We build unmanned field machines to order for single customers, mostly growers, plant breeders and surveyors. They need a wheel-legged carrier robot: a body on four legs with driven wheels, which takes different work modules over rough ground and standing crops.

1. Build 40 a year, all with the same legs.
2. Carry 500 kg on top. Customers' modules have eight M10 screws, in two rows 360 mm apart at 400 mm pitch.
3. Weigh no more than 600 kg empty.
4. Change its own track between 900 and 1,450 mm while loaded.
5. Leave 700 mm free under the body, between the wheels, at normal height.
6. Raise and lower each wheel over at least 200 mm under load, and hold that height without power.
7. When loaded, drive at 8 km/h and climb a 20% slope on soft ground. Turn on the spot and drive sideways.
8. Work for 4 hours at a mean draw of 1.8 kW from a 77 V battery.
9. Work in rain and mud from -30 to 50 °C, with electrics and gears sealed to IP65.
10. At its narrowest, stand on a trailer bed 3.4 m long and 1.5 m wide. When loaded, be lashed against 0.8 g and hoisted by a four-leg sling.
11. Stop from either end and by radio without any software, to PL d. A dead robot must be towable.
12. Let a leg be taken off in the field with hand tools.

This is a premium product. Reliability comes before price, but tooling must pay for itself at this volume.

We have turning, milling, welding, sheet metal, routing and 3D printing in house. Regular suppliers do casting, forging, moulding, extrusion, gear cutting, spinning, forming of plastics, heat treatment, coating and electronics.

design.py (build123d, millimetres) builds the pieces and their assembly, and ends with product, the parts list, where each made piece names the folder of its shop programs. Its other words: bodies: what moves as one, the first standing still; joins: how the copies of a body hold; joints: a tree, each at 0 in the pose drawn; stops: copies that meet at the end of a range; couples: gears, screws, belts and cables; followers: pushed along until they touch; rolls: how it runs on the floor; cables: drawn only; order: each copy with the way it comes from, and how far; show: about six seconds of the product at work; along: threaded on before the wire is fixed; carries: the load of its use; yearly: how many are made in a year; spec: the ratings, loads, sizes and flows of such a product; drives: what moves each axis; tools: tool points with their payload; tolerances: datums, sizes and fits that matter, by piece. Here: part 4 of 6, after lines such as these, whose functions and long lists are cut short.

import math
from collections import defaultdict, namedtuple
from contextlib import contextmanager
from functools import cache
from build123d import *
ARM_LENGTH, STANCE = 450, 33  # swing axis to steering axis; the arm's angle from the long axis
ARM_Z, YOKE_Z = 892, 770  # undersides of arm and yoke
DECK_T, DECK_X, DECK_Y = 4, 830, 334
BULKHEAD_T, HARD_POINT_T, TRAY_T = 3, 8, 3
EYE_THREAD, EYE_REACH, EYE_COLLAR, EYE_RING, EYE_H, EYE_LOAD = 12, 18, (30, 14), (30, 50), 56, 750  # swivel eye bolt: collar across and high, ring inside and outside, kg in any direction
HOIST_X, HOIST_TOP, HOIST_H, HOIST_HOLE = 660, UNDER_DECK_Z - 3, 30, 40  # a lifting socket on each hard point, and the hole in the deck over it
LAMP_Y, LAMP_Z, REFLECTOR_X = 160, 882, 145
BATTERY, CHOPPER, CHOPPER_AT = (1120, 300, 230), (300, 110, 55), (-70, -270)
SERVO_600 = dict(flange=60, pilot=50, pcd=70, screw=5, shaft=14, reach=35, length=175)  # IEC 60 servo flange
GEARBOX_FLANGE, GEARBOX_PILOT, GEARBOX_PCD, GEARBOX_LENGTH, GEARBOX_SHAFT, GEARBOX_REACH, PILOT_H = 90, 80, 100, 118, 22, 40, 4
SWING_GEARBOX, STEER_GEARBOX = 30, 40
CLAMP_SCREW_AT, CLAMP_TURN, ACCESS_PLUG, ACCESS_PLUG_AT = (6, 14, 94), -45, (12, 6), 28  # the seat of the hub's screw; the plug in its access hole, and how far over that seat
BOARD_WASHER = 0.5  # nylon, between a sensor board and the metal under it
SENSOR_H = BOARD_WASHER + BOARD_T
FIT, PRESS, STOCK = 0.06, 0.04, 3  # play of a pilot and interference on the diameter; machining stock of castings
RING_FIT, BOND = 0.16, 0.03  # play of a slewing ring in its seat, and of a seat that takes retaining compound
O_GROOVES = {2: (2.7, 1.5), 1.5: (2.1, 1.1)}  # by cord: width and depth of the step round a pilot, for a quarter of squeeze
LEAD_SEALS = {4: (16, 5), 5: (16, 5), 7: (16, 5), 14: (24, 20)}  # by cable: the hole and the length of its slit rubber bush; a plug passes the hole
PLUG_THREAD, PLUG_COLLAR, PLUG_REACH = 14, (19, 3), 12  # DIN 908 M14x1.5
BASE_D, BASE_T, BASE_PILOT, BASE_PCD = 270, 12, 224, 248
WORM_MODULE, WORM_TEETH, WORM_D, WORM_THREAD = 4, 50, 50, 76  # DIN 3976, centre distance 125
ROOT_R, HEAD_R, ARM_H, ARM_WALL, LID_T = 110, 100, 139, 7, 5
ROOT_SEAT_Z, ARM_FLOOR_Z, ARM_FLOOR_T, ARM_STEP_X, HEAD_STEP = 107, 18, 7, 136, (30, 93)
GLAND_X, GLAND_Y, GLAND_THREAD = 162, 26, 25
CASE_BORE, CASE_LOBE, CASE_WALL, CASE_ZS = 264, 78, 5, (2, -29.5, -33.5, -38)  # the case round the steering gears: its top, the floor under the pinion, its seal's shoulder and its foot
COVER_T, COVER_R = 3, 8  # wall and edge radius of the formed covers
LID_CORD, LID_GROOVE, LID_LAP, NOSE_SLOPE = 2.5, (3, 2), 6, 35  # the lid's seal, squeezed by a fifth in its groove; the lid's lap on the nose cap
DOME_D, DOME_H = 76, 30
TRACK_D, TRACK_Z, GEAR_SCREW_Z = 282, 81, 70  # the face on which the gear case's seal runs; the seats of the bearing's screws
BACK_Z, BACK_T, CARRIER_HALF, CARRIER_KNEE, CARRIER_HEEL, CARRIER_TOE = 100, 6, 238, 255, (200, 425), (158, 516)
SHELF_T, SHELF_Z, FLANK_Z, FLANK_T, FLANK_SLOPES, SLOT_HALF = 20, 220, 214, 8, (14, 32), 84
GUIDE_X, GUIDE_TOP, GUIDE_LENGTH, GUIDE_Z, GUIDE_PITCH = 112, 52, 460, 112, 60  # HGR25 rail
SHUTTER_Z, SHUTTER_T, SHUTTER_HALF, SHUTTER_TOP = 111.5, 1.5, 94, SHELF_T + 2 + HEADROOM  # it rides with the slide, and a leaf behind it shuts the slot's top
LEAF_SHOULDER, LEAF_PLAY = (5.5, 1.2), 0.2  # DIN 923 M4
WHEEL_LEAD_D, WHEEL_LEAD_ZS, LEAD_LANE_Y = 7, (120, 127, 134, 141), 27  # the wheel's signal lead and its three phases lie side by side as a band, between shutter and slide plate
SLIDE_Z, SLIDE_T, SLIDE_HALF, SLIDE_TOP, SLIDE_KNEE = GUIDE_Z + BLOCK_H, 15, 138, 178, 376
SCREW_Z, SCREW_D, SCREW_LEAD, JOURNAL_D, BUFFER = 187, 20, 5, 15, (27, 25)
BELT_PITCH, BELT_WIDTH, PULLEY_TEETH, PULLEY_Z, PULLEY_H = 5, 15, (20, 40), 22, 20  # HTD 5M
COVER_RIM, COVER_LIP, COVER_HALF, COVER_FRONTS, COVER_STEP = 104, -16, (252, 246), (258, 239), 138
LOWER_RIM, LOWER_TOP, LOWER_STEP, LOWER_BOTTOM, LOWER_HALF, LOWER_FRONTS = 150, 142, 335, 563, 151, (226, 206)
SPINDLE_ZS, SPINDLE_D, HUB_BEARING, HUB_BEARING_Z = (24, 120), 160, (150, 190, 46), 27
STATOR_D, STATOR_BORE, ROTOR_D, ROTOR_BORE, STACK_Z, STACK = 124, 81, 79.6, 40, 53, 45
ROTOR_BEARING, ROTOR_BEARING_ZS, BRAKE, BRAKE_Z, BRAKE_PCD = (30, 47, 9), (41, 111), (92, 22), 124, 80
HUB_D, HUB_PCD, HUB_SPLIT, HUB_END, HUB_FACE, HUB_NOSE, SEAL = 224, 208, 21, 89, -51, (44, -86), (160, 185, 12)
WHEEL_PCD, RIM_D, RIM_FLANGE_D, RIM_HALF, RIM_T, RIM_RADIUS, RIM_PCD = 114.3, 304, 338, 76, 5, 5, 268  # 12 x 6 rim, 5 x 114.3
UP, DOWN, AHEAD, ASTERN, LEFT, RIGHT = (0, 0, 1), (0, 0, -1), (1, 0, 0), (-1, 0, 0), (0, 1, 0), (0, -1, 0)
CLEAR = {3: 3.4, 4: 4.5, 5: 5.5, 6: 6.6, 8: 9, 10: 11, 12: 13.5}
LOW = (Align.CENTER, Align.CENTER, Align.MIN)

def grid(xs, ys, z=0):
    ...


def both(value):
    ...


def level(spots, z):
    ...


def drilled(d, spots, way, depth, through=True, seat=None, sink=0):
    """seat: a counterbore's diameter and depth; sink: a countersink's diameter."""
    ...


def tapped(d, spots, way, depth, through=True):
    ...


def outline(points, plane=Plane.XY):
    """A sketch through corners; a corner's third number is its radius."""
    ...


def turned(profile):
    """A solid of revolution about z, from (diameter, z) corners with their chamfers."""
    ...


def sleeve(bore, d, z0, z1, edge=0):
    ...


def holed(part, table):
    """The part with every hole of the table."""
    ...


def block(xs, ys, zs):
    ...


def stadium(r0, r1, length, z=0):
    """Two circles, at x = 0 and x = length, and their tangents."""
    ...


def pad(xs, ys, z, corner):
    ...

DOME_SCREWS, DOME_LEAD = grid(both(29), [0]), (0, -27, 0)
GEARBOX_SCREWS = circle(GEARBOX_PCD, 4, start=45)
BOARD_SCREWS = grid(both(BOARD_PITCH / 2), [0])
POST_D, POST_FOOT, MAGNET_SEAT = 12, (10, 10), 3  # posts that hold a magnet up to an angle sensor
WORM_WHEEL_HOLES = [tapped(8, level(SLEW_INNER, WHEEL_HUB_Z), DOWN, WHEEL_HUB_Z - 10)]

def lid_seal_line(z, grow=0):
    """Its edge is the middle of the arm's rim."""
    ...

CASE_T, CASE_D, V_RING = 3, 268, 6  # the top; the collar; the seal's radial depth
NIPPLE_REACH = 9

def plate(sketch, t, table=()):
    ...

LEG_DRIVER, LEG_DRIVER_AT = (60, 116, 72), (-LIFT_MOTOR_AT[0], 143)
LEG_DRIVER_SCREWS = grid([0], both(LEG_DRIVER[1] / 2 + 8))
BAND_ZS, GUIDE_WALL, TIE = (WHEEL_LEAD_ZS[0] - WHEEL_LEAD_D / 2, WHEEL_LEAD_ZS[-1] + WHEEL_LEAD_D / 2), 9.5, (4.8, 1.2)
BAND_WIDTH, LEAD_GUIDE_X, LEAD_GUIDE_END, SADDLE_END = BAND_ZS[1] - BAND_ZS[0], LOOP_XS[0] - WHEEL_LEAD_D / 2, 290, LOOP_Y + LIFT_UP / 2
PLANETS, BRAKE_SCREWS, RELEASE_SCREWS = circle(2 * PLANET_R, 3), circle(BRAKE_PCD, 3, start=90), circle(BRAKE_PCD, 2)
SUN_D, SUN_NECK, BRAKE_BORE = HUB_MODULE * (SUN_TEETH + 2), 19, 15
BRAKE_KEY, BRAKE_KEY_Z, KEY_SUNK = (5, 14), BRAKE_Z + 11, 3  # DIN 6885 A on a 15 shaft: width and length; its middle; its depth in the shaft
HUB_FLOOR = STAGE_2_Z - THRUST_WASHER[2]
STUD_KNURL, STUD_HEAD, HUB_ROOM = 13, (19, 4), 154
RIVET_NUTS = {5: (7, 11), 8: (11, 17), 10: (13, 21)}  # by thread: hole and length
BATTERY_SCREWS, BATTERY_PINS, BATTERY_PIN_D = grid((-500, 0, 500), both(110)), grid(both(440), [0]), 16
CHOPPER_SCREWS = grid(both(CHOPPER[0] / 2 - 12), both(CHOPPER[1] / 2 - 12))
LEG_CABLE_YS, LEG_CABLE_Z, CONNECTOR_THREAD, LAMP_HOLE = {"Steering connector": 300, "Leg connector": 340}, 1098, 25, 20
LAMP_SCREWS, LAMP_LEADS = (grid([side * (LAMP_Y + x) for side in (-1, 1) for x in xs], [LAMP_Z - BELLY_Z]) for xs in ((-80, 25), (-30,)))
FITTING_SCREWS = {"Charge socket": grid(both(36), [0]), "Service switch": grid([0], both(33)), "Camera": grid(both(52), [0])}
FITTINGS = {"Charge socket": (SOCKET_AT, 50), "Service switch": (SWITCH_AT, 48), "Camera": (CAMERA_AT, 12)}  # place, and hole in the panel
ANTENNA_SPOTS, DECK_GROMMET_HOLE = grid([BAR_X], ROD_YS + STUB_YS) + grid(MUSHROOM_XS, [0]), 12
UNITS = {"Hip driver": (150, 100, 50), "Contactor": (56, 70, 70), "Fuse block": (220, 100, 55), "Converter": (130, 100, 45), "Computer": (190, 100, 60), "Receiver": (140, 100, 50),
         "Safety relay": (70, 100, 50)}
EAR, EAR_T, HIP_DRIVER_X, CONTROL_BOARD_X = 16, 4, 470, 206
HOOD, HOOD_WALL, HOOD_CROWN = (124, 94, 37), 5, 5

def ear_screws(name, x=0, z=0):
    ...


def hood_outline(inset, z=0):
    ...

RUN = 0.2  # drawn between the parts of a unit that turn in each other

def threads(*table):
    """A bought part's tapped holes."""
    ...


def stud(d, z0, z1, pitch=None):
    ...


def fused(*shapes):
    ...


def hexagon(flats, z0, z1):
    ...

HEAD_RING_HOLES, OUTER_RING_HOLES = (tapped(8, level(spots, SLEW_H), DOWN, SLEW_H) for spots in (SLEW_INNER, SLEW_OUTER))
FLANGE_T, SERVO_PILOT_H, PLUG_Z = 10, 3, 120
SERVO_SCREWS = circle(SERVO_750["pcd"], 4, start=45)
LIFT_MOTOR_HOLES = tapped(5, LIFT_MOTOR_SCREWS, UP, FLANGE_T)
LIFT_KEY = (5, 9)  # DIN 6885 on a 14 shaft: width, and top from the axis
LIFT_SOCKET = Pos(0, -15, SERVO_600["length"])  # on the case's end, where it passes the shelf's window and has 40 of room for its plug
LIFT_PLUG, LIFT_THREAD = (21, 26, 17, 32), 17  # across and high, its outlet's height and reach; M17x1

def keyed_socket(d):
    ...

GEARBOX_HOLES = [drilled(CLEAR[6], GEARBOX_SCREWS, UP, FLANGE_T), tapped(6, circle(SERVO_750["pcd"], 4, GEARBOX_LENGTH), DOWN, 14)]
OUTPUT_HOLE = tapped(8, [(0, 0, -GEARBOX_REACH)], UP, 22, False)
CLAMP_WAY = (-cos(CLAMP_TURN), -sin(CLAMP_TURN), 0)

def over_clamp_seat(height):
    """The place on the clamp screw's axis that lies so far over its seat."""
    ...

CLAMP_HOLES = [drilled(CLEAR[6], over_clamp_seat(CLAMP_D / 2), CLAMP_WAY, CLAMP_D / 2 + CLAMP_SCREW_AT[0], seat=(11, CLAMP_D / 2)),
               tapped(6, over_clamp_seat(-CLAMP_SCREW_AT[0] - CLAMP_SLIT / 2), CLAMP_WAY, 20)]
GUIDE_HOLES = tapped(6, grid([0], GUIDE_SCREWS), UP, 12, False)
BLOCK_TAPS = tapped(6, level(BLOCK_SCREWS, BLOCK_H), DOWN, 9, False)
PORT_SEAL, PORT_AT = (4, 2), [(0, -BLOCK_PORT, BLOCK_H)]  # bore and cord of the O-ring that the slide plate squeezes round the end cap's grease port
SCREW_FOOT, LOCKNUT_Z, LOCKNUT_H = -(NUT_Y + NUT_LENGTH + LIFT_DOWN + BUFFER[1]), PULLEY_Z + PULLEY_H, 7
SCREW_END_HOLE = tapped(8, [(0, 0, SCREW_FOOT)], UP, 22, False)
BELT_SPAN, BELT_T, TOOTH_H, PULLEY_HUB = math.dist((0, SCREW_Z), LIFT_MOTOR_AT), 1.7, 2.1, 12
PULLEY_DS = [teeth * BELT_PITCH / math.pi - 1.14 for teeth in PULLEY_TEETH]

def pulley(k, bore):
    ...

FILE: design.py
def make_motor_pulley():
    bore = SERVO_600["shaft"] + BOND  # F7; it slides on, so that the servo's bearings and encoder take no thrust
    with BuildPart() as part:
        add([pulley(0, bore), *(turned(sleeve(bore, PULLEY_DS[0] + 5, z, z + 1.5)) for z in (0, PULLEY_H - 1.5))])
        add(turned(sleeve(bore, 26, -PULLEY_HUB, 0)))
        add(block((0, LIFT_KEY[1] + 0.3), both(LIFT_KEY[0] / 2), (-PULLEY_HUB, PULLEY_H)), mode=Mode.SUBTRACT)
    return part.part


def make_screw_pulley():
    with BuildPart() as part:
        add(pulley(1, JOURNAL_D))
        add(block((0, JOURNAL_D / 2 + 2.3), both(BRAKE_KEY[0] / 2), (0, PULLEY_H)), mode=Mode.SUBTRACT)
    return part.part


def make_belt():  # without its teeth
    small, large = (d / 2 + 0.02 for d in PULLEY_DS)
    with BuildPart() as part:
        extrude(stadium(large + BELT_T, small + BELT_T, BELT_SPAN), BELT_WIDTH, dir=UP)
        extrude(stadium(large, small, BELT_SPAN), BELT_WIDTH, dir=UP, mode=Mode.SUBTRACT)
    return part.part


END_TURNS = 9


def make_stator():
    inner, outer = STATOR_BORE + 4, STATOR_D - 8
    return turned([(inner, -END_TURNS, 2), (outer, -END_TURNS, 2), (outer, 0), (STATOR_D, 0), (STATOR_D, STACK), (outer, STACK), (outer, STACK + END_TURNS, 2), (inner, STACK + END_TURNS, 2),
                   (inner, STACK), (STATOR_BORE, STACK), (STATOR_BORE, 0), (inner, 0)])


BRAKE_DISC, BRAKE_SEAT = (66, 7), 6


def make_brake_body():
    """With the heads of its two captive release screws, which draw the armature off the disc and hold it there."""
    body = turned([(BRAKE_DISC[0] + RUN, 0), (BRAKE[0], 0), (BRAKE[0], BRAKE[1], 1), (30, BRAKE[1]), (30, BRAKE_DISC[1] + RUN), (BRAKE_DISC[0] + RUN, BRAKE_DISC[1] + RUN)])
    heads = [Pos(x, y, BRAKE[1]) * screw(CAP, 4, 10) for x, y, _ in RELEASE_SCREWS]
    return holed(fused(body, *heads), [drilled(CLEAR[5], level(BRAKE_SCREWS, BRAKE[1]), DOWN, BRAKE[1], seat=(9.2, BRAKE_SEAT))])


def make_brake_disc():
    with BuildPart() as part:
        add(turned([(BRAKE_BORE, 0, 0.3), (30, 0), (30, 1), (BRAKE_DISC[0], 1), (BRAKE_DISC[0], BRAKE_DISC[1]), (28, BRAKE_DISC[1]), (28, 20), (BRAKE_BORE, 20)]))
        add(block((0, BRAKE_BORE / 2 + 2.3), both(BRAKE_KEY[0] / 2), (0, 20)), mode=Mode.SUBTRACT)
    return part.part


def make_hub_seal():
    bore, d, width = SEAL
    return turned([(bore + 6, 0), (d + 0.3, 0, 1), (d + 0.3, width), (bore + 6, width), (bore - 0.6, width - 4), (bore - 0.6, 4)])


def shaft_seal(bore, d, width):
    return turned([(bore + 3, 0), (d + 0.2, 0, 0.5), (d + 0.2, width), (bore + 3, width), (bore - 0.4, width - 2.5), (bore - 0.4, 2.5)])


def make_v_ring():
    """About the steering axis, at its height in the arm. Its lip is drawn into the yoke's track."""
    bore, out, track = CASE_D - 1, CASE_D + 2 * V_RING, YOKE_Z + TRACK_Z - ARM_Z - 0.3
    *_, floor, end = CASE_ZS
    return turned([(bore, floor), (bore + V_RING + 1, floor), (out - 2, end + 1), (bore + 5, end), (out - 1, track + 1), (out - 3, track), (bore, end)])


def screw_plug(height):
    """With its sealing ring, which is drawn as a part of the collar"""
    with BuildPart() as part:
        add(turned([(0, -PLUG_REACH), (PLUG_THREAD, -PLUG_REACH, 0.8), (PLUG_THREAD, 0), (PLUG_COLLAR[0], 0), (PLUG_COLLAR[0], height, 0.5), (0, height)]))
        add(hexagon(6, height - 5, height), mode=Mode.SUBTRACT)
    return part.part


SHORT_NIPPLE, BREATHER_REACH, LEAF_SCREW_REACH = 5.5, 7, 5


def grease_nipple(reach):
    return fused(turned([(0, -reach), (6, -reach, 0.6), (6, 0), (5, 0), (4.5, 6), (6.5, 7.5), (6.5, 10, 1.5), (0, 10)]), hexagon(7, 0, 3))


def make_hub_breather():
    return fused(turned([(0, -BREATHER_REACH), (5, -BREATHER_REACH, 0.5), (5, 0), (7.5, 0), (7.5, 6, 1), (0, 6)]), hexagon(8, 0, 4))


def make_leaf_screw():
    d, length = LEAF_SHOULDER
    with BuildPart() as part:
        add(turned([(0, -LEAF_SCREW_REACH), (4, -LEAF_SCREW_REACH, 0.4), (4, 0), (d, 0), (d, length), (8.5, length), (8.5, length + 2.4, 0.5), (0, length + 2.4)]))
        add(block(both(0.6), both(5), (length + 1.2, length + 3)), mode=Mode.SUBTRACT)
    return part.part


def make_cable_tie():
    """As it lies round a wall and the band of leads on its face."""
    (width, t), back = TIE, TIE[1] - GUIDE_WALL
    with BuildPart() as part:
        extrude(Plane.XZ * pad((back - t, WHEEL_LEAD_D + t), (-t, BAND_WIDTH + t), 0, t), width / 2, both=True)
        add(block((back - 0.1, WHEEL_LEAD_D + 0.1), both(width), (-0.1, BAND_WIDTH + 0.1)), mode=Mode.SUBTRACT)
        add(block((WHEEL_LEAD_D, WHEEL_LEAD_D + 4.5), both(width / 2 + 1), (BAND_WIDTH - 8, BAND_WIDTH - 1)))
    return part.part


VALVE_TIP = 26


def make_valve():
    return turned([(0, -3), (16, -3), (16, 0), (11.4, 0), (11.4, RIM_T + 0.2), (14, RIM_T + 0.6), (8, 16), (8, VALVE_TIP), (0, VALVE_TIP)])


def make_valve_elbow():
    """Turns the valve's mouth to the open side of the rim."""
    with BuildPart() as part:
        add(turned([(8, -6), (11, -6, 0.5), (11, 9, 1), (0, 9), (0, 0.5), (8, 0.5)]))
        with Locations((0, 0, 4.6)):
            Cylinder(3.8, 26, rotation=(0, 90, 0), align=LOW)
    return part.part


def o_ring(bore, cord):
    with BuildPart() as part:
        Torus((bore + cord) / 2, cord / 2)
    return part.part


def make_hood_seal():
    """An O-ring as it lies in the hood's groove."""
    path = hood_outline(HOOD_WALL / 2).face().outer_wire()
    with BuildPart() as part:
        with BuildSketch(Plane(path @ 0, z_dir=path % 0)):
            Circle(1)
        sweep(path=path)
    return part.part


def make_lid_seal():
    """A cord as it lies in the arm's groove, from the nose cap round the root and back."""
    path = lid_seal_line(0).face().outer_wire()
    with BuildPart() as part:
        with BuildSketch(Plane(path @ 0, z_dir=path % 0)):
            Circle(LID_CORD / 2)
        sweep(path=path)
        split(bisect_by=Plane.YZ.offset(ARM_LENGTH + HEAD_STEP[0]), keep=Keep.BOTTOM)
    return part.part


def lead_seal(d, size=None):
    hole, length = size or LEAD_SEALS[d]
    free = hole + min(0.15 * (hole - d), 1.4)
    return turned([(d, -length), (free, -length, 0.8), (free, 0), (d, 0)])


def edge_trim(length, width, corner):
    with BuildPart() as part:
        for grow, z, height in ((0.6, -1.5, 1.5), (0, 0, TRAY_T), (3, TRAY_T, 1.5)):
            extrude(pad(both(length / 2 + grow), both(width / 2 + grow), z, corner + grow), height, dir=UP)
        extrude(pad(both(length / 2 - 1.5), both(width / 2 - 1.5), 0, corner - 1.5), 2 * TRAY_T, both=True, mode=Mode.SUBTRACT)
    return part.part


STUD_NECK, STUD_END, WHEEL_NUT = HUB_FLOOR - STUD_HEAD[1] - 0.5 - HUB_FACE, -2 * RIM_T - 14.5, (18, 12, 26)


def make_wheel_stud():
    """From the hub's face; as it goes in, over its knurl."""
    knurl, top = STUD_KNURL + 2 * PRESS, STUD_NECK + STUD_HEAD[1]
    return turned([(0, STUD_END), (12, STUD_END, 1), (12, 3), (knurl, 4), (knurl, STUD_NECK), (STUD_HEAD[0], STUD_NECK), (STUD_HEAD[0], top, 0.5), (0, top)])


def make_wheel_nut():
    flats, height, collar = WHEEL_NUT
    return fused(nut(12, flats, height), turned([(12, 0), (collar, 0), (collar, 1.8), (flats - 1, 4.5), (12, 4.5)]))


def spacer(d, flats, length, reach):
    return holed(fused(hexagon(flats, 0, length), turned(sleeve(0, d, -reach, 0))), [spacer_hole(d, length)])


def spacer_hole(d, length):
    return tapped(d, [(0, 0, length)], DOWN, min(2 * d, length - d), False)

SPACERS = {"Cover spacer, short": (6, 10, COVER_FRONTS[0] - COVER_T - SHELF_Z, 10), "Cover spacer, long": (6, 10, COVER_FRONTS[1] - COVER_T - BACK_Z - BACK_T, 8),
           "Lower cover spacer, long": (6, 10, LOWER_FRONTS[0] - COVER_T - SLIDE_Z - SLIDE_T, 10), "Lower cover spacer, short": (6, 10, LOWER_FRONTS[1] - COVER_T - SLIDE_Z - SLIDE_T, 10),
           "Board spacer": (3, 5.5, 10, 3), "Shutter spacer": (4, 7, SLIDE_Z - SHUTTER_Z - SHUTTER_T, 8)}
GLAND_H = 26


def make_gland():
    """It is split, and closes round a harness whose plug has passed its hole; drawn in one piece"""
    return fused(turned([(14.2, -LID_T), (GLAND_THREAD, -LID_T), (GLAND_THREAD, 0), (27, 0), (27, GLAND_H, 3), (14.2, GLAND_H)]), holed(hexagon(29, 0, 18), [drilled(16, [(0, 0, 0)], UP, 18)]))


CONNECTOR_ENDS = (-15, 46)


def hip_connector(d):
    """A socket in the bulkhead with the leg's plug locked on it; drawn as one piece"""
    back, front = CONNECTOR_ENDS
    with BuildPart() as part:
        add(turned([(0, back), (CONNECTOR_THREAD, back, 1), (CONNECTOR_THREAD, 0), (33, 0), (33, 3, 0.5), (24, 3), (24, 9), (31, 9, 1), (31, 27, 1), (24, 27), (24, 36), (d + 5, 40), (d + 5, front, 1), (0, front)]))
        with Locations((0, 0, 12)), PolarLocations(16, 12):
            Cylinder(1.5, 12, align=LOW, mode=Mode.SUBTRACT)
    return part.part


def grommet(bore, hole, sheet):
    return turned([(bore, -2), (hole, -2), (hole + 1.4, 0), (hole, 0), (hole, sheet), (hole + 5, sheet), (hole + 5, sheet + 2, 1), (bore, sheet + 2)])


def make_grommet():
    return grommet(15, LAMP_HOLE, BULKHEAD_T)


def make_deck_grommet():
    return grommet(6.5, DECK_GROMMET_HOLE, DECK_T)


def make_deck_plug():  # shuts the deck over a lifting socket
    return grommet(0, HOIST_HOLE, DECK_T)


# Keyed sockets by name: the face that they stand on, their place along and across it, and the diameter of their cable.
SOCKET_H, FRONT, CROWN, FOOT = 6, UP, LEFT, RIGHT
COAX_XS = [-60 + 10 * k for k in range(9)]
POWER = 15  # the battery's cables of 70 mm2, and each leg's supply of 2 x 16 mm2
SOCKETS = {
    "Hip driver": {"leg": (FRONT, 0, 36, 14), "steering": (FRONT, 0, 12, 12), "swing": (FRONT, 0, -32, 8),
                   **{(name, hand): (face, hand * x, y, d) for name, face, x, y, d in (("supply", FRONT, 50, -36, POWER), ("bus", CROWN, 20, 25, 5)) for hand in (-1, 1)}},
    "Contactor": {"upper": (FRONT, 0, 20, POWER), "lower": (FRONT, 0, -8, POWER), "coil": (CROWN, -12, 30, 5)},
    "Fuse block": {**{name: (FRONT, x, -36, POWER) for name, x in (("front left", -92), ("front right", -50), ("rear right", -24), ("plus", 2), ("minus", 28), ("rear left", 92))},
                   "charge": (FRONT, 52, -36, 12), "to contactors": (FRONT, 90, 18, POWER), "from contactors": (FRONT, 70, 36, POWER), "converter": (FRONT, -92, 20, 7),
                   "pilot": (CROWN, -95, 25, 5), "battery": (CROWN, 95, 25, 5), "chopper": (FOOT, 0, 28, 12), "cut-out": (FOOT, 40, 28, 5)},
    "Converter": {"in": (FRONT, 30, 20, 7), "out": (CROWN, 50, 25, 5)},
    "Computer": {"control": (FRONT, 70, -30, 7), "receiver": (FRONT, 70, 20, 7), "camera": (CROWN, 20, 30, 5), "battery": (CROWN, 2, 30, 5), "chopper": (CROWN, 85, 30, 5)},
    "Receiver": {"computer": (FRONT, -40, 20, 7), "mast": (FRONT, 0, 30, 6), "stop": (FRONT, 50, -10, 5), **{k: (CROWN, x, 25, 4) for k, x in enumerate(COAX_XS)}},
    "Safety relay": {"radio": (FRONT, -20, -10, 5), "board": (FRONT, 20, 30, 5),
                     **{name: (CROWN, 13 * k, 25, 5) for k, name in enumerate(("rear stop", "second coil", "first coil", "pilot", "front stop"), -2)}},
    "Leg driver": {"leg": (FOOT, -17, 54, 14), "lift": (FOOT, 17, 54, 7)}}
WHEEL_SOCKET_X = 17  # the leg driver's flat socket for the wheel's four leads


def socket_place(size, entry):
    face, x, y, _ = entry
    return Plane((x, y, size[2]) if face == FRONT else (x, face[1] * size[1] / 2, y), z_dir=face).location


def unit_case(size, screws, ears, sockets):
    """A case with two ears and its sockets."""
    w, h, d = size
    with BuildPart() as part:
        extrude(pad(both(w / 2), both(h / 2), 0, 3), d, dir=UP)
        extrude(pad(both(ears[0] / 2), both(ears[1] / 2), 0, 4), EAR_T, dir=UP)
        add([socket_place(size, entry) * keyed_socket(entry[3]) for entry in sockets.values()])
    return holed(part.part, [drilled(CLEAR[5], screws, UP, EAR_T)])


def tray_unit(name):
    return unit_case(UNITS[name], ear_screws(name), (UNITS[name][0] + 2 * EAR, 24), SOCKETS[name])


def make_leg_driver():
    top, (low, high) = -LEG_DRIVER[1] / 2, (z - BACK_Z - BACK_T for z in BAND_ZS)
    flat = block([WHEEL_SOCKET_X + x for x in both(4.5)], (top - SOCKET_H, top), (low - 2, high + 2))
    key = block([WHEEL_SOCKET_X + x for x in both(1)], (top - SOCKET_H + 1, top), (high, high + 3))
    return fused(unit_case(LEG_DRIVER, LEG_DRIVER_SCREWS, (24, LEG_DRIVER[1] + 2 * EAR), SOCKETS["Leg driver"]), flat, key)


BATTERY_HOLES = [tapped(8, BATTERY_SCREWS, UP, 20, False), tapped(10, grid(both(BATTERY[0] / 3), both(BATTERY[1] / 2 - 16), BATTERY[2]), DOWN, 20, False)]  # the upper ones take a hoist's eye bolts
TERMINALS = {"plus": (BATTERY[0] / 2, 90, 136), "minus": (BATTERY[0] / 2, -60, 136)}
BATTERY_SOCKETS = {name: Plane((BATTERY[0] / 2, y, 195), z_dir=AHEAD).location for name, y in (("data", 5), ("alarm", -40))}
CHOPPER_HOLES = tapped(5, CHOPPER_SCREWS, UP, 14, False)
CHOPPER_SOCKETS = {name: (Pos(x, 39, CHOPPER[2]), d) for name, x, d in (("power", 0, 12), ("cut-out", 40, 5), ("warning", 135, 5))}


def make_battery():
    """Two tapered pins lead it over its screw holes."""
    with BuildPart() as part:
        extrude(pad(both(BATTERY[0] / 2), both(BATTERY[1] / 2), 0, 12), BATTERY[2], dir=UP)
        with Locations((0, 0, BATTERY[2])), GridLocations(BATTERY[0] / 6, 1, 6, 1):
            Box(BATTERY[0] / 6 - 30, BATTERY[1] - 60, 6, mode=Mode.SUBTRACT)
        with Locations(*TERMINALS.values()):
            Cylinder(13, 2 * SOCKET_H, rotation=(0, 90, 0))
        add([place * keyed_socket(5) for place in BATTERY_SOCKETS.values()])
        with Locations(*BATTERY_PINS):
            add(turned([(0, -6), (BATTERY_PIN_D, -6, 4), (BATTERY_PIN_D, 0), (0, 0)]))
    return holed(part.part, BATTERY_HOLES)


def make_brake_chopper():
    with BuildPart() as part:
        extrude(pad(both(CHOPPER[0] / 2), both(CHOPPER[1] / 2), 0, 4), CHOPPER[2], dir=UP)
        with Locations((0, -14, CHOPPER[2])), GridLocations(1, 12, 1, 6):
            Box(CHOPPER[0], 7, 40, mode=Mode.SUBTRACT)
        add([place * keyed_socket(d) for place, d in CHOPPER_SOCKETS.values()])
    return holed(part.part, [CHOPPER_HOLES])


STUD_LENGTH = 12


def antenna(*steps):
    """Lengths of one diameter, each (diameter, height of its top), on a hexagon and an M10 stud."""
    profile, z = [(0, -STUD_LENGTH), (10, -STUD_LENGTH), (10, 0)], 0
    for d, top in steps:
        profile, z = [*profile, (d, z), (d, top, 1)], top
    return fused(turned([*profile, (0, z)]), hexagon(steps[0][0] + 1, 0, 8))


def make_rod_antenna():
    return antenna((16, 45), (11, 465))


def make_stub_antenna():
    return antenna((16, 62))


def make_mast_antenna():
    return antenna((22, 30), (18, 255), (28, 343))


def make_satellite_antenna():
    with BuildPart() as part:
        add(antenna((20, 20), (14, 48)))
        revolve(outline([(0, 44), (16, 44), (41, 56), (41, 64, 4), (24, 76, 40), (0, 78)], Plane.XZ), Axis.Z)
    return part.part


def make_vent():
    return turned([(0, -18), (12, -18, 0.6), (12, 0), (40, 0), (40, 12, 3), (0, 12)])


def make_eye_bolt():
    """Its forged ring turns into the pull on a captive screw, and bears its working load as a mark; drawn in one piece"""
    (collar, collar_h), (inside, outside) = EYE_COLLAR, EYE_RING
    with BuildPart() as part:
        add(turned([(0, -EYE_REACH), (EYE_THREAD, -EYE_REACH, 1), (EYE_THREAD, 0), (collar, 0), (collar - 6, collar_h), (0, collar_h)]))
        with Locations((0, 0, EYE_H - outside / 2)):
            Torus((outside + inside) / 4, (outside - inside) / 4, rotation=(90, 0, 0))
    return part.part


def make_stop_button():
    return turned([(0, -46), (21, -46), (21, -14), (22, -14), (22, 0), (30, 0), (30, 10), (22, 12), (22, 18), (40, 20), (40, 28, 4), (0, 30)])


NUTS = {"Rim nut": (6, 10, HUB_FACE - 2 * RIM_T - HUB_NOSE[1]), "Vent nut": (12, 18, 10.8), "Button nut": (22, 27, 6), "Connector nut": (25, 30, 5)}  # thread, flats, height


def nut(d, flats, height):
    return holed(hexagon(flats, 0, height), [drilled(d, [(0, 0, 0)], UP, height)])


def rivet_nut(d):
    hole, length = RIVET_NUTS[d]
    return turned(sleeve(d, hole + 2 * PRESS, -length, 0, 0.2))


FITTING_T = 8


def fitting(name, size, depth, *details):
    """A flange on the panel, with a round body behind it."""
    with BuildPart() as part:
        extrude(pad(both(size[0] / 2), both(size[1] / 2), 0, 6), FITTING_T, dir=UP)
        add([turned(sleeve(0, FITTINGS[name][1], -depth, 0)), *details])
    return holed(part.part, [drilled(CLEAR[4], FITTING_SCREWS[name], UP, FITTING_T)])


def make_charge_socket():
    return fitting("Charge socket", (92, 70), 45, turned(sleeve(0, 58, 0, 20, 3)), block(both(30), (24, 34), (0, 22)))


def make_service_switch():
    return fitting("Service switch", (56, 82), 50, turned(sleeve(0, 44, 0, 18, 2)), block(both(7), both(27), (10, 36)))


def make_camera():
    return fitting("Camera", (120, 36), 14, block(both(44), both(14), (0, 24)), *(Pos(x, 0) * turned(sleeve(0, 16, 0, 27, 1)) for x in both(28)))


LAMP, REFLECTOR = (200, 34, 12), (180, 34, 4)


def make_lamp_bar():
    return plate(pad(both(LAMP[0] / 2), both(LAMP[1] / 2), 0, 6), LAMP[2], [drilled(CLEAR[4], [(x - LAMP_Y, 0, 0) for x, _, _ in LAMP_SCREWS if x > 0], UP, LAMP[2])])


def make_reflector():
    return plate(pad(both(REFLECTOR[0] / 2), both(REFLECTOR[1] / 2), 0, 4), REFLECTOR[2])


DOME_HOLES = tapped(4, DOME_SCREWS, UP, 9, False)


def make_status_lamp():
    with BuildPart() as part:
        revolve(outline([(0, 0), (DOME_D / 2, 0), (DOME_D / 2 - 3, DOME_H - 6, 16), (10, DOME_H), (0, DOME_H)], Plane.XZ), Axis.Z)
    return holed(part.part, [DOME_HOLES])


CAP, BUTTON, SUNK, TAPPING, WASHERED = "ISO4762", "ISO7380", "ISO10642", "TAPPING", "socket cap screw 12.9 with captive washer"
CAPTIVE_T = 1.6  # ISO 10673, twice the thread across
HEADS = {CAP: {3: (5.5, 3, 2.5), 4: (7, 4, 3), 5: (8.5, 5, 4), 6: (10, 6, 5), 8: (13, 8, 6), 10: (16, 10, 8), 12: (18, 12, 10)},
         BUTTON: {4: (7.6, 2.2, 2.5), 5: (9.5, 2.75, 3), 6: (10.5, 3.3, 4), 8: (14, 4.4, 5)}, SUNK: {5: (11.2, 3.1, 3)}, TAPPING: {4.2: (8, 3.5, 2.5)}}  # across, high, key
SCREWS = {
    "Pad bolt, thread lock": (CAP, 12, 30), "Swing ring screw": (CAP, 8, 25), "Keeper screw": (CAP, 8, 40), "Root screw, thread lock": (WASHERED, 8, 65), "Base screw": (CAP, 6, 20), "Flange screw": (CAP, 6, 20), "Board screw": (CAP, 3, 6),
    "Head screw, thread lock": (WASHERED, 8, 35), "Gear screw": (WASHERED, 8, 40), "End screw, thread lock": (BUTTON, 8, 20), "Lid screw": (SUNK, 5, 16), "Cap screw": (TAPPING, 4.2, 16), "Dome screw": (BUTTON, 4, 10),
    "Panel screw, thread lock": (BUTTON, 5, 8), "Arm cover screw": (BUTTON, 5, 16), "Yoke bolt": (CAP, 12, 65), "Guide screw": (CAP, 6, 16), "Block screw": (WASHERED, 6, 25), "Bracket screw": (CAP, 8, 60),
    "Thrust screw": (CAP, 6, 35), "Mount screw, thread lock": (BUTTON, 5, 12), "Tension screw, thread lock": (BUTTON, 6, 16), "Cover screw": (BUTTON, 6, 12), "Spindle screw": (CAP, 8, 60),
    "Ring screw": (CAP, 6, 60), "Hub screw": (CAP, 8, 25), "Brake screw": (CAP, 5, 25), "Hood screw": (CAP, 3, 40), "Rim screw, thread lock": (BUTTON, 6, 20),
    "Wheel cover screw, thread lock": (BUTTON, 8, 16), "Bar screw": (CAP, 6, 20), "Battery screw, thread lock": (BUTTON, 8, 20), "Lamp screw": (CAP, 4, 20),
    "Fitting screw": (CAP, 4, 16), "Deck screw, thread lock": (BUTTON, 8, 16), "Case screw": (BUTTON, 5, 10), "Shutter screw, thread lock": (CAP, 4, 8),
    "Cheek screw, thread lock": (SUNK, 5, 16), "Lead guide screw": (TAPPING, 4.2, 25), "Unit screw, nylon patch": (BUTTON, 5, 8), "Clamp screw": (CAP, 6, 20)}


@cache
def screw(kind, d, length):
    if kind == WASHERED:
        return fused(Pos(0, 0, CAPTIVE_T) * screw(CAP, d, length), turned(sleeve(0, 2 * d, 0, CAPTIVE_T)))
    across, high, key = HEADS[kind][d]
    tip = [(0, -length), (0.8, -length), (d, 0.8 * d - length)] if kind == TAPPING else [(0, -length), (d, -length, min(0.12 * d, 0.6))]
    head = {CAP: [(d, 0), (across, 0), (across, high, high / 10)], SUNK: [(d, -high), (across, 0)]}.get(kind, [(d, 0), (across, 0), (across, 0.3 * high), (0.8 * across, 0.75 * high), (0.5 * across, high)])
    top = head[-1][1]
    with BuildPart() as part:
        add(turned([*tip, *head, (0, top)]))
        add(hexagon(key, top - 0.55 * high, top), mode=Mode.SUBTRACT)
    return part.part


# ================================================================ the list of pieces
def made(name, material, finish):
    return name, {"folder": name.lower().replace(",", "").replace(" ", "_"), "material": material, "finish": finish}


def bought(name, what, finish, grams, material="steel", tapped_for=None):
    return name, {"bought": what, "finish": finish, "material": material, "grams": grams, **({"threads": tapped_for} if tapped_for else {})}


FRAME, BODY_PAINT, GREY, ARM_GREY, DARK, TOP = "#232427 paint", "#303238 paint", "#59616e paint", "#414957 paint", "#26272b paint", "#575c66 paint"
S235, S355, SHEET, BAR, CAST, ALLOY, CASE = "mild steel S235", "structural steel S355", "aluminium 5052-H32", "aluminium 6061-T6", "aluminium A356", "alloy steel 42CrMo4", "case-hardening steel 16MnCr5"
# Many inside corners of the castings are drawn sharp, where the pattern wants fillets
BLACK, STEEL, ANODISED = "black plastic", "steel", "black anodised aluminium"
SERVO = "servo motor 750 W 77 V, 2.4 N m (7.2 peak) at 3000 rpm, with brake 3.2 N m and absolute encoder, IP65"
LIFT_SERVO = "servo motor 600 W 77 V, 1.9 N m (5.7 peak) at 3000 rpm, with brake 3.2 N m and absolute encoder, IP65"
WHEEL_MOTOR = "frameless permanent-magnet motor 124 x 45, 3 kW 77 V, 9.6 N m (21 peak) at 3200 rpm, with thermistor"
SWING_RING, STEER_RING = (f"sealed crossed-roller slewing bearing XSU 08 0168 130x205x25.4, {kind} inner ring" for kind in ("drilled", "tapped"))
SWING_BOX = f"planetary gearbox 80, {SWING_GEARBOX}:1, keyed 22 shaft, clamping input hub"
STEER_BOX = f"planetary gearbox 80, {STEER_GEARBOX}:1, keyed 22 shaft in taper roller bearings for 5.5 kN across, 180 N m peak, clamping input hub"
WORM_SET = f"matched worm set DIN 3976, centre distance 125, {WORM_TEETH}:1, ground worm, throated CuSn12Ni rim on an iron hub, ends and hub machined"
GUIDE = f"linear guide HGR25 x {GUIDE_LENGTH}, black chromed, tapped from below, with two HGL25 blocks with double seals, scrapers and top grease ports"
BALL_SCREW, THRUST = "ball screw SFU2005, black chromed, with wipers and machined ends", "axial angular contact bearing ZKLF1560-2RS"
TAPER, DEEP_GROOVE, HUB_PAIR = "taper roller bearing 32007 35x62x18", "ball bearing 61906-2RS 30x47x9", "matched pair of angular contact bearings 71830 with spacers, 150x190x46"
O_RINGS = {"Base seal": (BASE_PILOT, 2), "Worm seal": (GEARBOX_PILOT, 1.5), "Hub cover seal": (HUB_BEARING[1], 2), "Port seal": PORT_SEAL}  # bore and cord
TYRE = "lugged tube-type industrial traction tyre 24x7-12, 8 ply rating, load index 93 A2 (650 kg at 3.5 bar and 10 km/h), with its tube and flap"
WHEEL_BRAKE = "spring-applied brake 92, 16 N m, 24 V 15 W, with two captive release screws"
PIECES = dict([
    *(made(name, S235, FRAME) for name in ("Floor", "Side rail", "Side post")),
    *(made(name, S355, FRAME) for name in ("Lower tube", "Upper tube", "Upright", "Diagonal", "Bulkhead", "Hard point", "End plate", "Eye doubler")),
    made("Deck", SHEET, TOP), made("Side door", SHEET, BODY_PAINT), made("Rear panel", SHEET, DARK), made("Front panel", SHEET, DARK),
    made("Power tray", SHEET, "aluminium"), made("Control tray", SHEET, "aluminium"), made("Cross bar", BAR, ANODISED), made("Centre bar", BAR, ANODISED),
    made("Control board", "FR4", "green"), made("Sensor board", "FR4", "green"), made("Board hood", "PETG", "clear"), made("Gear case", CAST, DARK), made("Slot shutter", SHEET, DARK),
    made("Swing housing", CAST, DARK), made("Base disc", BAR, ANODISED), made("Worm cap", BAR, ANODISED),
    made("Swing post", BAR, "aluminium"), made("Steering post", BAR, "aluminium"), made("Arm", CAST, DARK), made("Arm lid", SHEET, DARK), made("Arm cover", "ABS", ARM_GREY),
    made("Motor cap", "ASA", "#26272b plastic"), made("Pinion", ALLOY, "blackened steel"), made("Steering gear", ALLOY, "blackened steel"), made("Yoke", CAST, DARK), made("Yoke lid", SHEET, DARK),
    made("Carrier", CAST, BODY_PAINT), made("Slide plate", "aluminium 7075-T6", ANODISED), made("Nut bracket", BAR, "aluminium"), made("Motor plate", S355, "zinc steel"),
    made("Carrier cover", "ABS", GREY), made("Lower cover", "ABS", BODY_PAINT),
    made("Spindle", BAR, ANODISED), made("End shield", BAR, ANODISED), made("Rotor shaft", CASE, STEEL), made("Sun gear", CASE, STEEL), made("Planet", CASE, STEEL),
    made("Planet pin, short", CASE, STEEL), made("Planet pin, long", CASE, STEEL),
    made("Planet carrier", ALLOY, STEEL), made("Ring gear", ALLOY, STEEL), made("Hub barrel", S355, "zinc steel"), made("Hub cover", "aluminium 7075-T6", ANODISED),
    made("Deep rim", BAR, DARK), made("Shallow rim", BAR, DARK), made("Wheel cover", SHEET, DARK),
    made("Planet, narrow", CASE, STEEL), made("Planet cheek", "aluminium 7075-T6", "aluminium"), made("Shutter leaf", "stainless steel 304", "stainless steel"),
    *(made(name, "ASA", "#26272b plastic") for name in ("Motor collar", "Nose cap", "Harness funnel", "Lead guide", "Lead saddle")), made("Lifting socket", S355, FRAME),
    bought("Tyre", TYRE, "black rubber", 9700, "rubber"), bought("Tyre valve", "short straight tube valve", "black rubber", 10, "rubber", stud(8, VALVE_TIP - 7, VALVE_TIP, 0.8)),
    bought("Valve elbow", "valve extension 90 degrees, 8V1", "brass", 12, "brass", [{**thread, "male": False} for thread in stud(8, -6, 0.5, 0.8)]),
    bought("Wheel stud", "knurled wheel stud M12x37 10.9", "zinc steel", 42, tapped_for=stud(12, 0, STUD_END)),
    bought("Wheel nut", "flanged locknut DIN 6927 M12", "black zinc flake", 22, tapped_for=threads(tapped(12, [(0, 0, 0)], UP, WHEEL_NUT[1]))),
    bought("Rim nut", "coupling nut M6x25", "zinc steel", 11, tapped_for=threads(tapped(6, [(0, 0, 0)], UP, NUTS["Rim nut"][2]))),
    *((name, {"bought": f"ORING {bore}x{cord}", "material": "rubber NBR"}) for name, (bore, cord) in O_RINGS.items()), bought("Hood seal", "O-ring 125x2", "black rubber", 2, "rubber NBR"),
    *(bought(f"Lead seal {d}", f"slit rubber cable bush {d}x{hole}x{length}", "black rubber", math.ceil(hole * hole * length / 1800), "rubber NBR") for d, (hole, length) in LEAD_SEALS.items()),
    bought("Edge trim", "edge trim for 3 mm sheet, 310 long", "black rubber", 6, "rubber EPDM"), bought("Window trim", "edge trim for 3 mm sheet, 890 long", "black rubber", 17, "rubber EPDM"), ("Board washer", {"bought": "NYLON M3"}),
    bought("Worm shim", "shim ring DIN 988 50x62x0.5", STEEL, 4), *(bought(name, "parallel key DIN 6885 A 5x5x14", STEEL, 3) for name in ("Brake key", "Pulley key")),
    bought("Worm", WORM_SET, STEEL, 1960), bought("Worm wheel", WORM_SET, "bronze", 4000, "phosphor bronze", threads(*WORM_WHEEL_HOLES)),
    bought("Swing outer ring", SWING_RING, STEEL, 2000, tapped_for=threads(OUTER_RING_HOLES)), bought("Swing inner ring", SWING_RING, STEEL, 1300),
    bought("Steering outer ring", STEER_RING, STEEL, 2000, tapped_for=threads(OUTER_RING_HOLES)), bought("Steering inner ring", STEER_RING, STEEL, 1300, tapped_for=threads(HEAD_RING_HOLES)),
    bought("Stop pin", "hardened dowel pin ISO 8734 16x40", STEEL, 63), bought("Pad dowel", "hardened dowel pin ISO 8734 10x24", STEEL, 15),
    bought("Post seal", "shaft seal 12x22x7 NBR", "black rubber", 4, "rubber NBR"), bought("V-ring", "V-ring 268, low section, NBR", "black rubber", 25, "rubber NBR"),
    bought("Drain plug", "magnetic screw plug DIN 908 M14x1.5 with sealing ring", "zinc steel", 20, tapped_for=stud(PLUG_THREAD, 0, -PLUG_REACH)),
    bought("Filler plug", "breather screw plug M14x1.5 with membrane and sealing ring", "brass", 26, "brass", stud(PLUG_THREAD, 0, -PLUG_REACH)),
    bought("Grease nipple", "grease nipple DIN 71412 A M6x1, long thread", "zinc steel", 4, tapped_for=stud(6, 0, -NIPPLE_REACH)),
    bought("Block nipple", "grease nipple DIN 71412 A M6x1", "zinc steel", 3, tapped_for=stud(6, 0, -SHORT_NIPPLE)),
    bought("Hub breather", "breather screw plug M5 with oil-repellent membrane and sealing ring", "nickel", 3, "brass", stud(5, 0, -BREATHER_REACH)),
    bought("Rotor seal", "shaft seal 28x40x7 NBR", "black rubber", 9, "rubber NBR"), bought("Lid seal", "round sealing cord 2.5, 1300 long", "black rubber", 8, "rubber EPDM"),
    bought("Hub lead seal", "slit rubber cable bush 7x12x10", "black rubber", 1, "rubber NBR"), bought("Cable tie", "cable tie 4.8x160, weatherproof", BLACK, 1, "PA6"),
    bought("Leaf screw", "shoulder screw DIN 923 M4x1.2 A2", "stainless steel", 2, "stainless steel 304", stud(4, 0, -LEAF_SCREW_REACH)),
    bought("Lift plug", "angled servo plug M17x1 with coupling nut, keyed, for power, brake and encoder, IP67", "nickel", 45, "zinc",
           [{**thread, "male": False} for thread in stud(LIFT_THREAD, 0, 1 - SOCKET_H)]),
    bought("Servo case", SERVO, BLACK, 3000, "aluminium"), bought("Servo shaft", SERVO, STEEL, 400),
    *(entry for axis, what, case, output in (("Swing", SWING_BOX, 1700, 750), ("Steering", STEER_BOX, 2050, 900)) for entry in (
        bought(f"{axis} gearbox case", what, "aluminium", case, "aluminium", threads(*GEARBOX_HOLES)), bought(f"{axis} gearbox input", what, STEEL, 250, tapped_for=threads(*CLAMP_HOLES)),
        bought(f"{axis} gearbox output", what, STEEL, output, tapped_for=threads(OUTPUT_HOLE)))),
    bought("Access plug", "sealing plug 12x6", "black rubber", 1, "rubber NBR"),
    bought("Worm bearing inner ring", TAPER, STEEL, 85), bought("Worm bearing outer ring", TAPER, STEEL, 140),
    bought("Guide rail", GUIDE, STEEL, 1475, tapped_for=threads(GUIDE_HOLES)), bought("Guide block", GUIDE, STEEL, 470, tapped_for=threads(BLOCK_TAPS)),
    bought("Ball screw", BALL_SCREW, STEEL, 850, tapped_for=threads(SCREW_END_HOLE) + stud(JOURNAL_D, LOCKNUT_Z - 1, LOCKNUT_Z + LOCKNUT_H + 1)), bought("Ball nut", BALL_SCREW, STEEL, 330),
    bought("Thrust bearing outer ring", THRUST, STEEL, 340), bought("Thrust bearing inner ring", THRUST, STEEL, 90),
    bought("Locknut", "precision locknut M15x1", "blackened steel", 17, tapped_for=threads(tapped(JOURNAL_D, [(0, 0, 0)], UP, LOCKNUT_H))),
    bought("Buffer", "polyurethane buffer sleeve 20x27x25, 95 Shore A", "#c8901e rubber", 8, "rubber"), bought("End washer", "hardened shaft end washer 8.4x28x3", "zinc steel", 13), bought("Pulley spacer", "ground spacer ring 15x25x7", STEEL, 17),
    bought("Lift servo case", LIFT_SERVO, BLACK, 1970, "aluminium", threads(LIFT_MOTOR_HOLES) + [{**thread, "male": True} for thread in threads(tapped(LIFT_THREAD, [tuple(LIFT_SOCKET.position)], UP, SOCKET_H))]),
    bought("Lift servo shaft", LIFT_SERVO, STEEL, 230),
    bought("Motor pulley", "flanged toothed pulley 20-5M-15, with hub, bore 14 F7 with keyway", STEEL, 115), bought("Screw pulley", "toothed pulley 40-5M-15, bore 15 with keyway", "aluminium", 150, "aluminium"),
    bought("Belt", "toothed belt HTD 535-5M-15", "black rubber", 30, "rubber"),
    bought("Wheel stator", WHEEL_MOTOR, "copper", 2500), bought("Wheel rotor", WHEEL_MOTOR, STEEL, 1150), bought("Wheel brake body", WHEEL_BRAKE, "blackened steel", 750), bought("Wheel brake disc", WHEEL_BRAKE, STEEL, 120),
    bought("Rotor bearing inner ring", DEEP_GROOVE, STEEL, 20), bought("Rotor bearing outer ring", DEEP_GROOVE, STEEL, 29),
    bought("Hub bearing inner ring", HUB_PAIR, STEEL, 1100), bought("Hub bearing outer ring", HUB_PAIR, STEEL, 1500), bought("Hub seal", "cassette shaft seal 160x185x12 NBR", "black rubber", 160, "rubber NBR"),
    bought("Needle bearing", "drawn-cup needle bearing HK1616 16x22x16", STEEL, 16), bought("Needle bearing, narrow", "drawn-cup needle bearing HK1612 16x22x12", STEEL, 12),
    bought("Planet washer", "thrust washer AS1629 16x29x1", STEEL, 4), bought("Sun washer", "thrust washer AS1226 12x26x1", STEEL, 3),
    bought("Inner shim", "peelable shim ring 150x160x0.5", STEEL, 9), bought("Outer shim", "peelable shim ring 178x190x0.5", STEEL, 13), ("Dowel", {"bought": "ISO2338 8x20"}),
    ("Magnet", {"bought": "MAGNET 6x6"}),  # magnetised across its diameter
    ("Vent nut", {"bought": "ISO4032 M12"}), bought("Deck grommet", "grommet 6x12x4", "black rubber", 1, "rubber EPDM"),
    bought("Deck plug", f"blind grommet {HOIST_HOLE}x{DECK_T}, grey", "#575c66 rubber", 13, "rubber EPDM"),
    *(bought(name, f"hexagon spacer M{d} x {length}, male and female", "zinc steel", round(flats * flats * length / 160), tapped_for=threads(spacer_hole(d, length)) + stud(d, 0, -reach))
      for name, (d, flats, length, reach) in SPACERS.items()),
    *(bought(f"Rivet nut M{d}", f"knurled rivet nut M{d}, flush head{', closed end' * (d == 10)}", "zinc steel", d - 3, tapped_for=threads(tapped(d, [(0, 0, 0)], DOWN, length))) for d, (_, length) in RIVET_NUTS.items()),
    bought("Cable gland", "split cable gland M25x1.5, 10 to 14", BLACK, 20, "PA6", stud(GLAND_THREAD, 0, -LID_T)), bought("Grommet", "grommet 15x20x3", "black rubber", 3, "rubber EPDM"),
    *(bought(name, f"keyed circular connector, bulkhead socket M25 and plug, {poles}, IP67", "nickel", 110, "aluminium", stud(CONNECTOR_THREAD, 0, CONNECTOR_ENDS[0]))
      for name, poles in (("Leg connector", "2 poles for 120 A and 6 for signals"), ("Steering connector", "3 poles for 30 A and 22 for signals"))),
    bought("Connector nut", "locknut M25x1.5", "nickel", 12, "brass", threads(tapped(CONNECTOR_THREAD, [(0, 0, 0)], UP, NUTS["Connector nut"][2]))),
    bought("Battery", "LiFePO4 battery 77 V 130 Ah (10 kWh), 400 A, 800 A for 10 s, with protection, fuse, insulation monitor, thermistors, heater, CAN, and charge and alarm contacts, IP67", "#3c5a8c paint", 100000, "steel", threads(*BATTERY_HOLES)),
    bought("Brake chopper", "brake chopper 88 V with resistor, 8 kW, 200 kJ, with thermistor, and thermostat with two NC contacts, IP65", "aluminium", 2800, "aluminium", threads(CHOPPER_HOLES)),
    bought("Safety relay", "two-channel safety relay 24 V 3 W, four inputs, two prompt and two delayed outputs, with contactor monitoring, PL d, IP65", "#d8b020 plastic", 350, "PC V0"),
    bought("Hip driver", "two-channel servo driver 77 V, 2 x 40 A peak, with brake outputs, STO and CAN, IP65", "aluminium", 900, "aluminium"),
    bought("Leg driver", "two-channel servo driver 77 V, 120 A and 30 A peak, with brake outputs, STO and CAN, IP65", "aluminium", 850, "aluminium"),
    bought("Contactor", "sealed DC contactor 100 V 500 A, 24 V 2 W coil, with precharge and mirror contact", BLACK, 500, "PA6-GF30 V0"), bought("Fuse block", "fuse box 100 V: main 400 A, 5 x 125 A, 1 x 10 A, and 63 A with a charge relay, IP65", BLACK, 1500, "PA6-GF30 V0"),
    bought("Converter", "DC converter 77 V to 24 V 6.3 A, IP67", "aluminium", 800, "aluminium"), bought("Computer", "fanless industrial computer 24 V 45 W, Ethernet, two CAN ports and a thermistor input, IP65", "aluminium", 1500, "aluminium"),
    bought("Receiver", "RTK receiver with inertial sensor, cellular modem, mesh radio and radio stop with two NC safety contacts, 24 V 12 W, IP65", "aluminium", 700, "aluminium"),
    bought("Rod antenna", "fibreglass rod antenna 465, M10 stud", BLACK, 110, "PA6", stud(10, 0, -STUD_LENGTH)), bought("Stub antenna", "stub antenna 62, M10 stud", BLACK, 25, "PA6", stud(10, 0, -STUD_LENGTH)),
    bought("Mast antenna", "mast antenna 343, M10 stud", BLACK, 220, "PA6", stud(10, 0, -STUD_LENGTH)),
    bought("Satellite antenna", "GNSS antenna 82 on its post, M10 stud", "#b4bac2 plastic", 160, "ASA", stud(10, 0, -STUD_LENGTH)),
    bought("Vent", "membrane vent plug M12", BLACK, 12, "PA6", stud(12, 0, -18)),
    bought("Eye bolt", f"swivel eye bolt M{EYE_THREAD}x{EYE_REACH} to EN 1677-1, forged, working load {EYE_LOAD} kg in any direction", "black zinc flake", 200, tapped_for=stud(EYE_THREAD, 0, -EYE_REACH)),
    bought("Stop button", "emergency stop button 22 mm, two NC contacts, IP65", "#7a1c1c plastic", 60, "PA6", stud(22, 0, -14)),
    bought("Button nut", "ring nut M22x1.5", BLACK, 4, "PA6", threads(tapped(22, [(0, 0, 0)], UP, 6))),
    bought("Charge socket", "touch-proof charge socket 100 V 50 A with pilot contacts and flap, IP67", "#3a3c40 plastic", 220, "PA6"), bought("Service switch", "battery isolator switch 100 V 500 A, IP67", "#8a8d92 plastic", 420, "PA6"),
    bought("Camera", "stereo obstacle camera, 24 V 5 W, IP67", BLACK, 180, "aluminium"), bought("Lamp bar", "LED lamp bar 200, 24 V 6 W, IP67", "#c4c8d2 plastic", 110, "PC"),
    bought("Reflector", "self-adhesive white reflector 180x34", "#b8bcc6 plastic", 28, "acrylic"), bought("Status lamp", "LED dome lamp 76, 24 V 1 W, IP67", "#c4c8d2 plastic", 70, "PC", threads(DOME_HOLES)),
    *((name, {"bought": f"{kind} {'' if kind == TAPPING else 'M'}{d}x{length}", "finish": "black zinc flake"}) for name, (kind, d, length) in SCREWS.items() if kind != WASHERED),
    *(bought(name, f"{kind}, M{d}x{length}", "black zinc flake", round(d * d * (length + 2.5 * d) / 180), tapped_for=stud(d, -2, CAPTIVE_T - length))
      for name, (kind, d, length) in SCREWS.items() if kind == WASHERED),
])

# ================================================================ putting it together, in order
WORLD, UPRIGHT = Location(), Rot(-90, 0, 0)
PLACES, BODIES, ORDER = defaultdict(list), defaultdict(list, body=[]), [[]]
JOINS, JOINTS, COUPLES, FOLLOWERS, DRIVES, STOPS, WHEELS, CABLES = [], [], [], [], [], [], [], []


def spot(frame, point=(0, 0, 0)):
    return [round(v, 3) for v in (frame * Pos(*point)).position]

def heading(frame, way):
    return [round(v, 6) for v in (frame * Pos(*way)).position - frame.position]


def copy_of(piece, body, place):
    PLACES[piece].append(place)
    BODIES[body].append(f"{piece}-{len(PLACES[piece])}")
    return BODIES[body][-1]


def step(copies, frame, way, travel, **how):
    """way: a direction, or the moves of a path from the place outward."""
    route = {"path": [heading(frame, move) for move in way]} if isinstance(way, list) else {"from": heading(frame, way), "travel": travel}
    ORDER[-1].append({"put": list(copies), **(route if ORDER[-1] else {}), **how})
    return copies


def put(piece, body, place, way=UP, travel=40, onto=(), by="press", **how):
    """One copy, which comes from `way` in its own coordinates."""
    name = copy_of(piece, body, place)
    step([name], place, way, travel, **how)
    JOINS.extend([name, other, by] for other in onto)
    return name


def put_unit(place, way, travel, *parts):
    """The parts of one bought unit: (piece, body), with a place of its own if it differs."""
    return step([copy_of(piece, body, own[0] if own else place) for piece, body, *own in parts], place, way, travel)


def put_all(piece, body, frame, spots, way=DOWN, travel=None, then=None):
    """Screws and the like, which go in along `way`; then: the move that brings them out of a closed room."""
    copies = [copy_of(piece, body, frame * Plane(p, z_dir=-Vector(way)).location) for p in spots]
    back, travel = -Vector(way), travel or SCREWS[piece][2] + 2
    return step(copies, frame, [tuple(back * (travel + 60)), then] if then else tuple(back), travel)


@contextmanager
def group(name, frame, way, travel):
    ORDER.append([])
    yield
    steps = ORDER.pop()
    ORDER[-1].append({"group": name, "steps": steps})
    step(["@" + name], frame, way, travel)


def joint(name, on, moves, frame, way=UP, kind="hinge", **more):
    JOINTS.append({"name": name, "type": kind, "on": on, "moves": moves, "at": spot(frame), "axis": heading(frame, way), **more})


def spinner(name, on, frame, way, drive, ratio, between, **more):
    """A body on a hinge of its own name, geared to another joint."""
    joint(name, on, name, frame, way)
    COUPLES.append({"follows": name, "drive": drive, **({"ratio": ratio} if ratio else {}), "between": between, **more})


def drive(name, motor, rated, peak, speed):
    DRIVES.append({"joint": name, "by": motor, "rated": rated, "peak": peak, "speed": speed, "brake": True})


def bearing(name, place, way, travel, inner_body, outer_body, shaft=None, seat=None, by="press"):
    inner, outer = put_unit(place, way, travel, (f"{name} inner ring", inner_body), (f"{name} outer ring", outer_body))
    JOINS.extend(join for join in ([inner, shaft, "press"], [outer, seat, by]) if join[1])
    return inner, outer


def sensor(body, place):
    put_all("Board washer", body, place, BOARD_SCREWS, DOWN, 10)
    put("Sensor board", body, place * Pos(0, 0, BOARD_WASHER), UP, 20)
    put_all("Board screw", body, place, level(BOARD_SCREWS, SENSOR_H))


def lay_o_ring(piece, body, face, side=1):
    """In its step, which lies over the face or under it."""
    put(piece, body, face * Pos(0, 0, side * O_GROOVES[O_RINGS[piece][1]][1] / 2), UP, 12)


def seal_leads(d, body, frame, spots, way, holder):
    JOINS.extend([bush, holder, "press"] for bush in put_all(f"Lead seal {d}", body, frame, spots, way, LEAD_SEALS[d][1] + 2))


def tie_leads(body, frame, places, holder):
    ties = [copy_of("Cable tie", body, frame * place) for place in places]
    ORDER[-1].append({"put": ties, "in_place": "tied"})
    JOINS.extend([tie, holder, "tie"] for tie in ties)


def magnet(body, place, length, holder):
    put("Magnet", body, place * Pos(0, 0, length - MAGNET_SEAT), UP, 10, [holder], "glue")


def gearmotor(axis, leg, on, output_body, place, output_place, motor_turn):
    """Gearbox and servo on a face; gives the gearbox's input and output, and the motor's two parts."""
    rotor = f"{leg} {axis.lower()} rotor"
    case, box_in, box_out = put_unit(place, UP, 150, (f"{axis} gearbox case", on), (f"{axis} gearbox input", rotor), (f"{axis} gearbox output", output_body, output_place))
    put_all("Flange screw", on, place, level(GEARBOX_SCREWS, FLANGE_T))
    seat = place * Pos(0, 0, GEARBOX_LENGTH) * Rot(0, 0, motor_turn)
    motor = put_unit(seat, UP, 45, ("Servo case", on), ("Servo shaft", rotor))
    put_all("Flange screw", on, seat, level(SERVO_SCREWS, FLANGE_T))
    put_all("Clamp screw", rotor, place, over_clamp_seat(0), CLAMP_WAY, 60)  # once the flange is tight, so that the servo's bearings take no thrust
    JOINS.append([motor[1], box_in, "clamp"])
    JOINS.extend([plug, case, "press"] for plug in put_all("Access plug", on, place, over_clamp_seat(ACCESS_PLUG_AT), CLAMP_WAY, 15))
    return rotor, box_in, box_out, motor, seat


def wall(origin, outward):
    """A frame on an upright face: y up, z outward."""
    return Plane(origin, x_dir=Vector(UP).cross(Vector(outward)), z_dir=outward).location
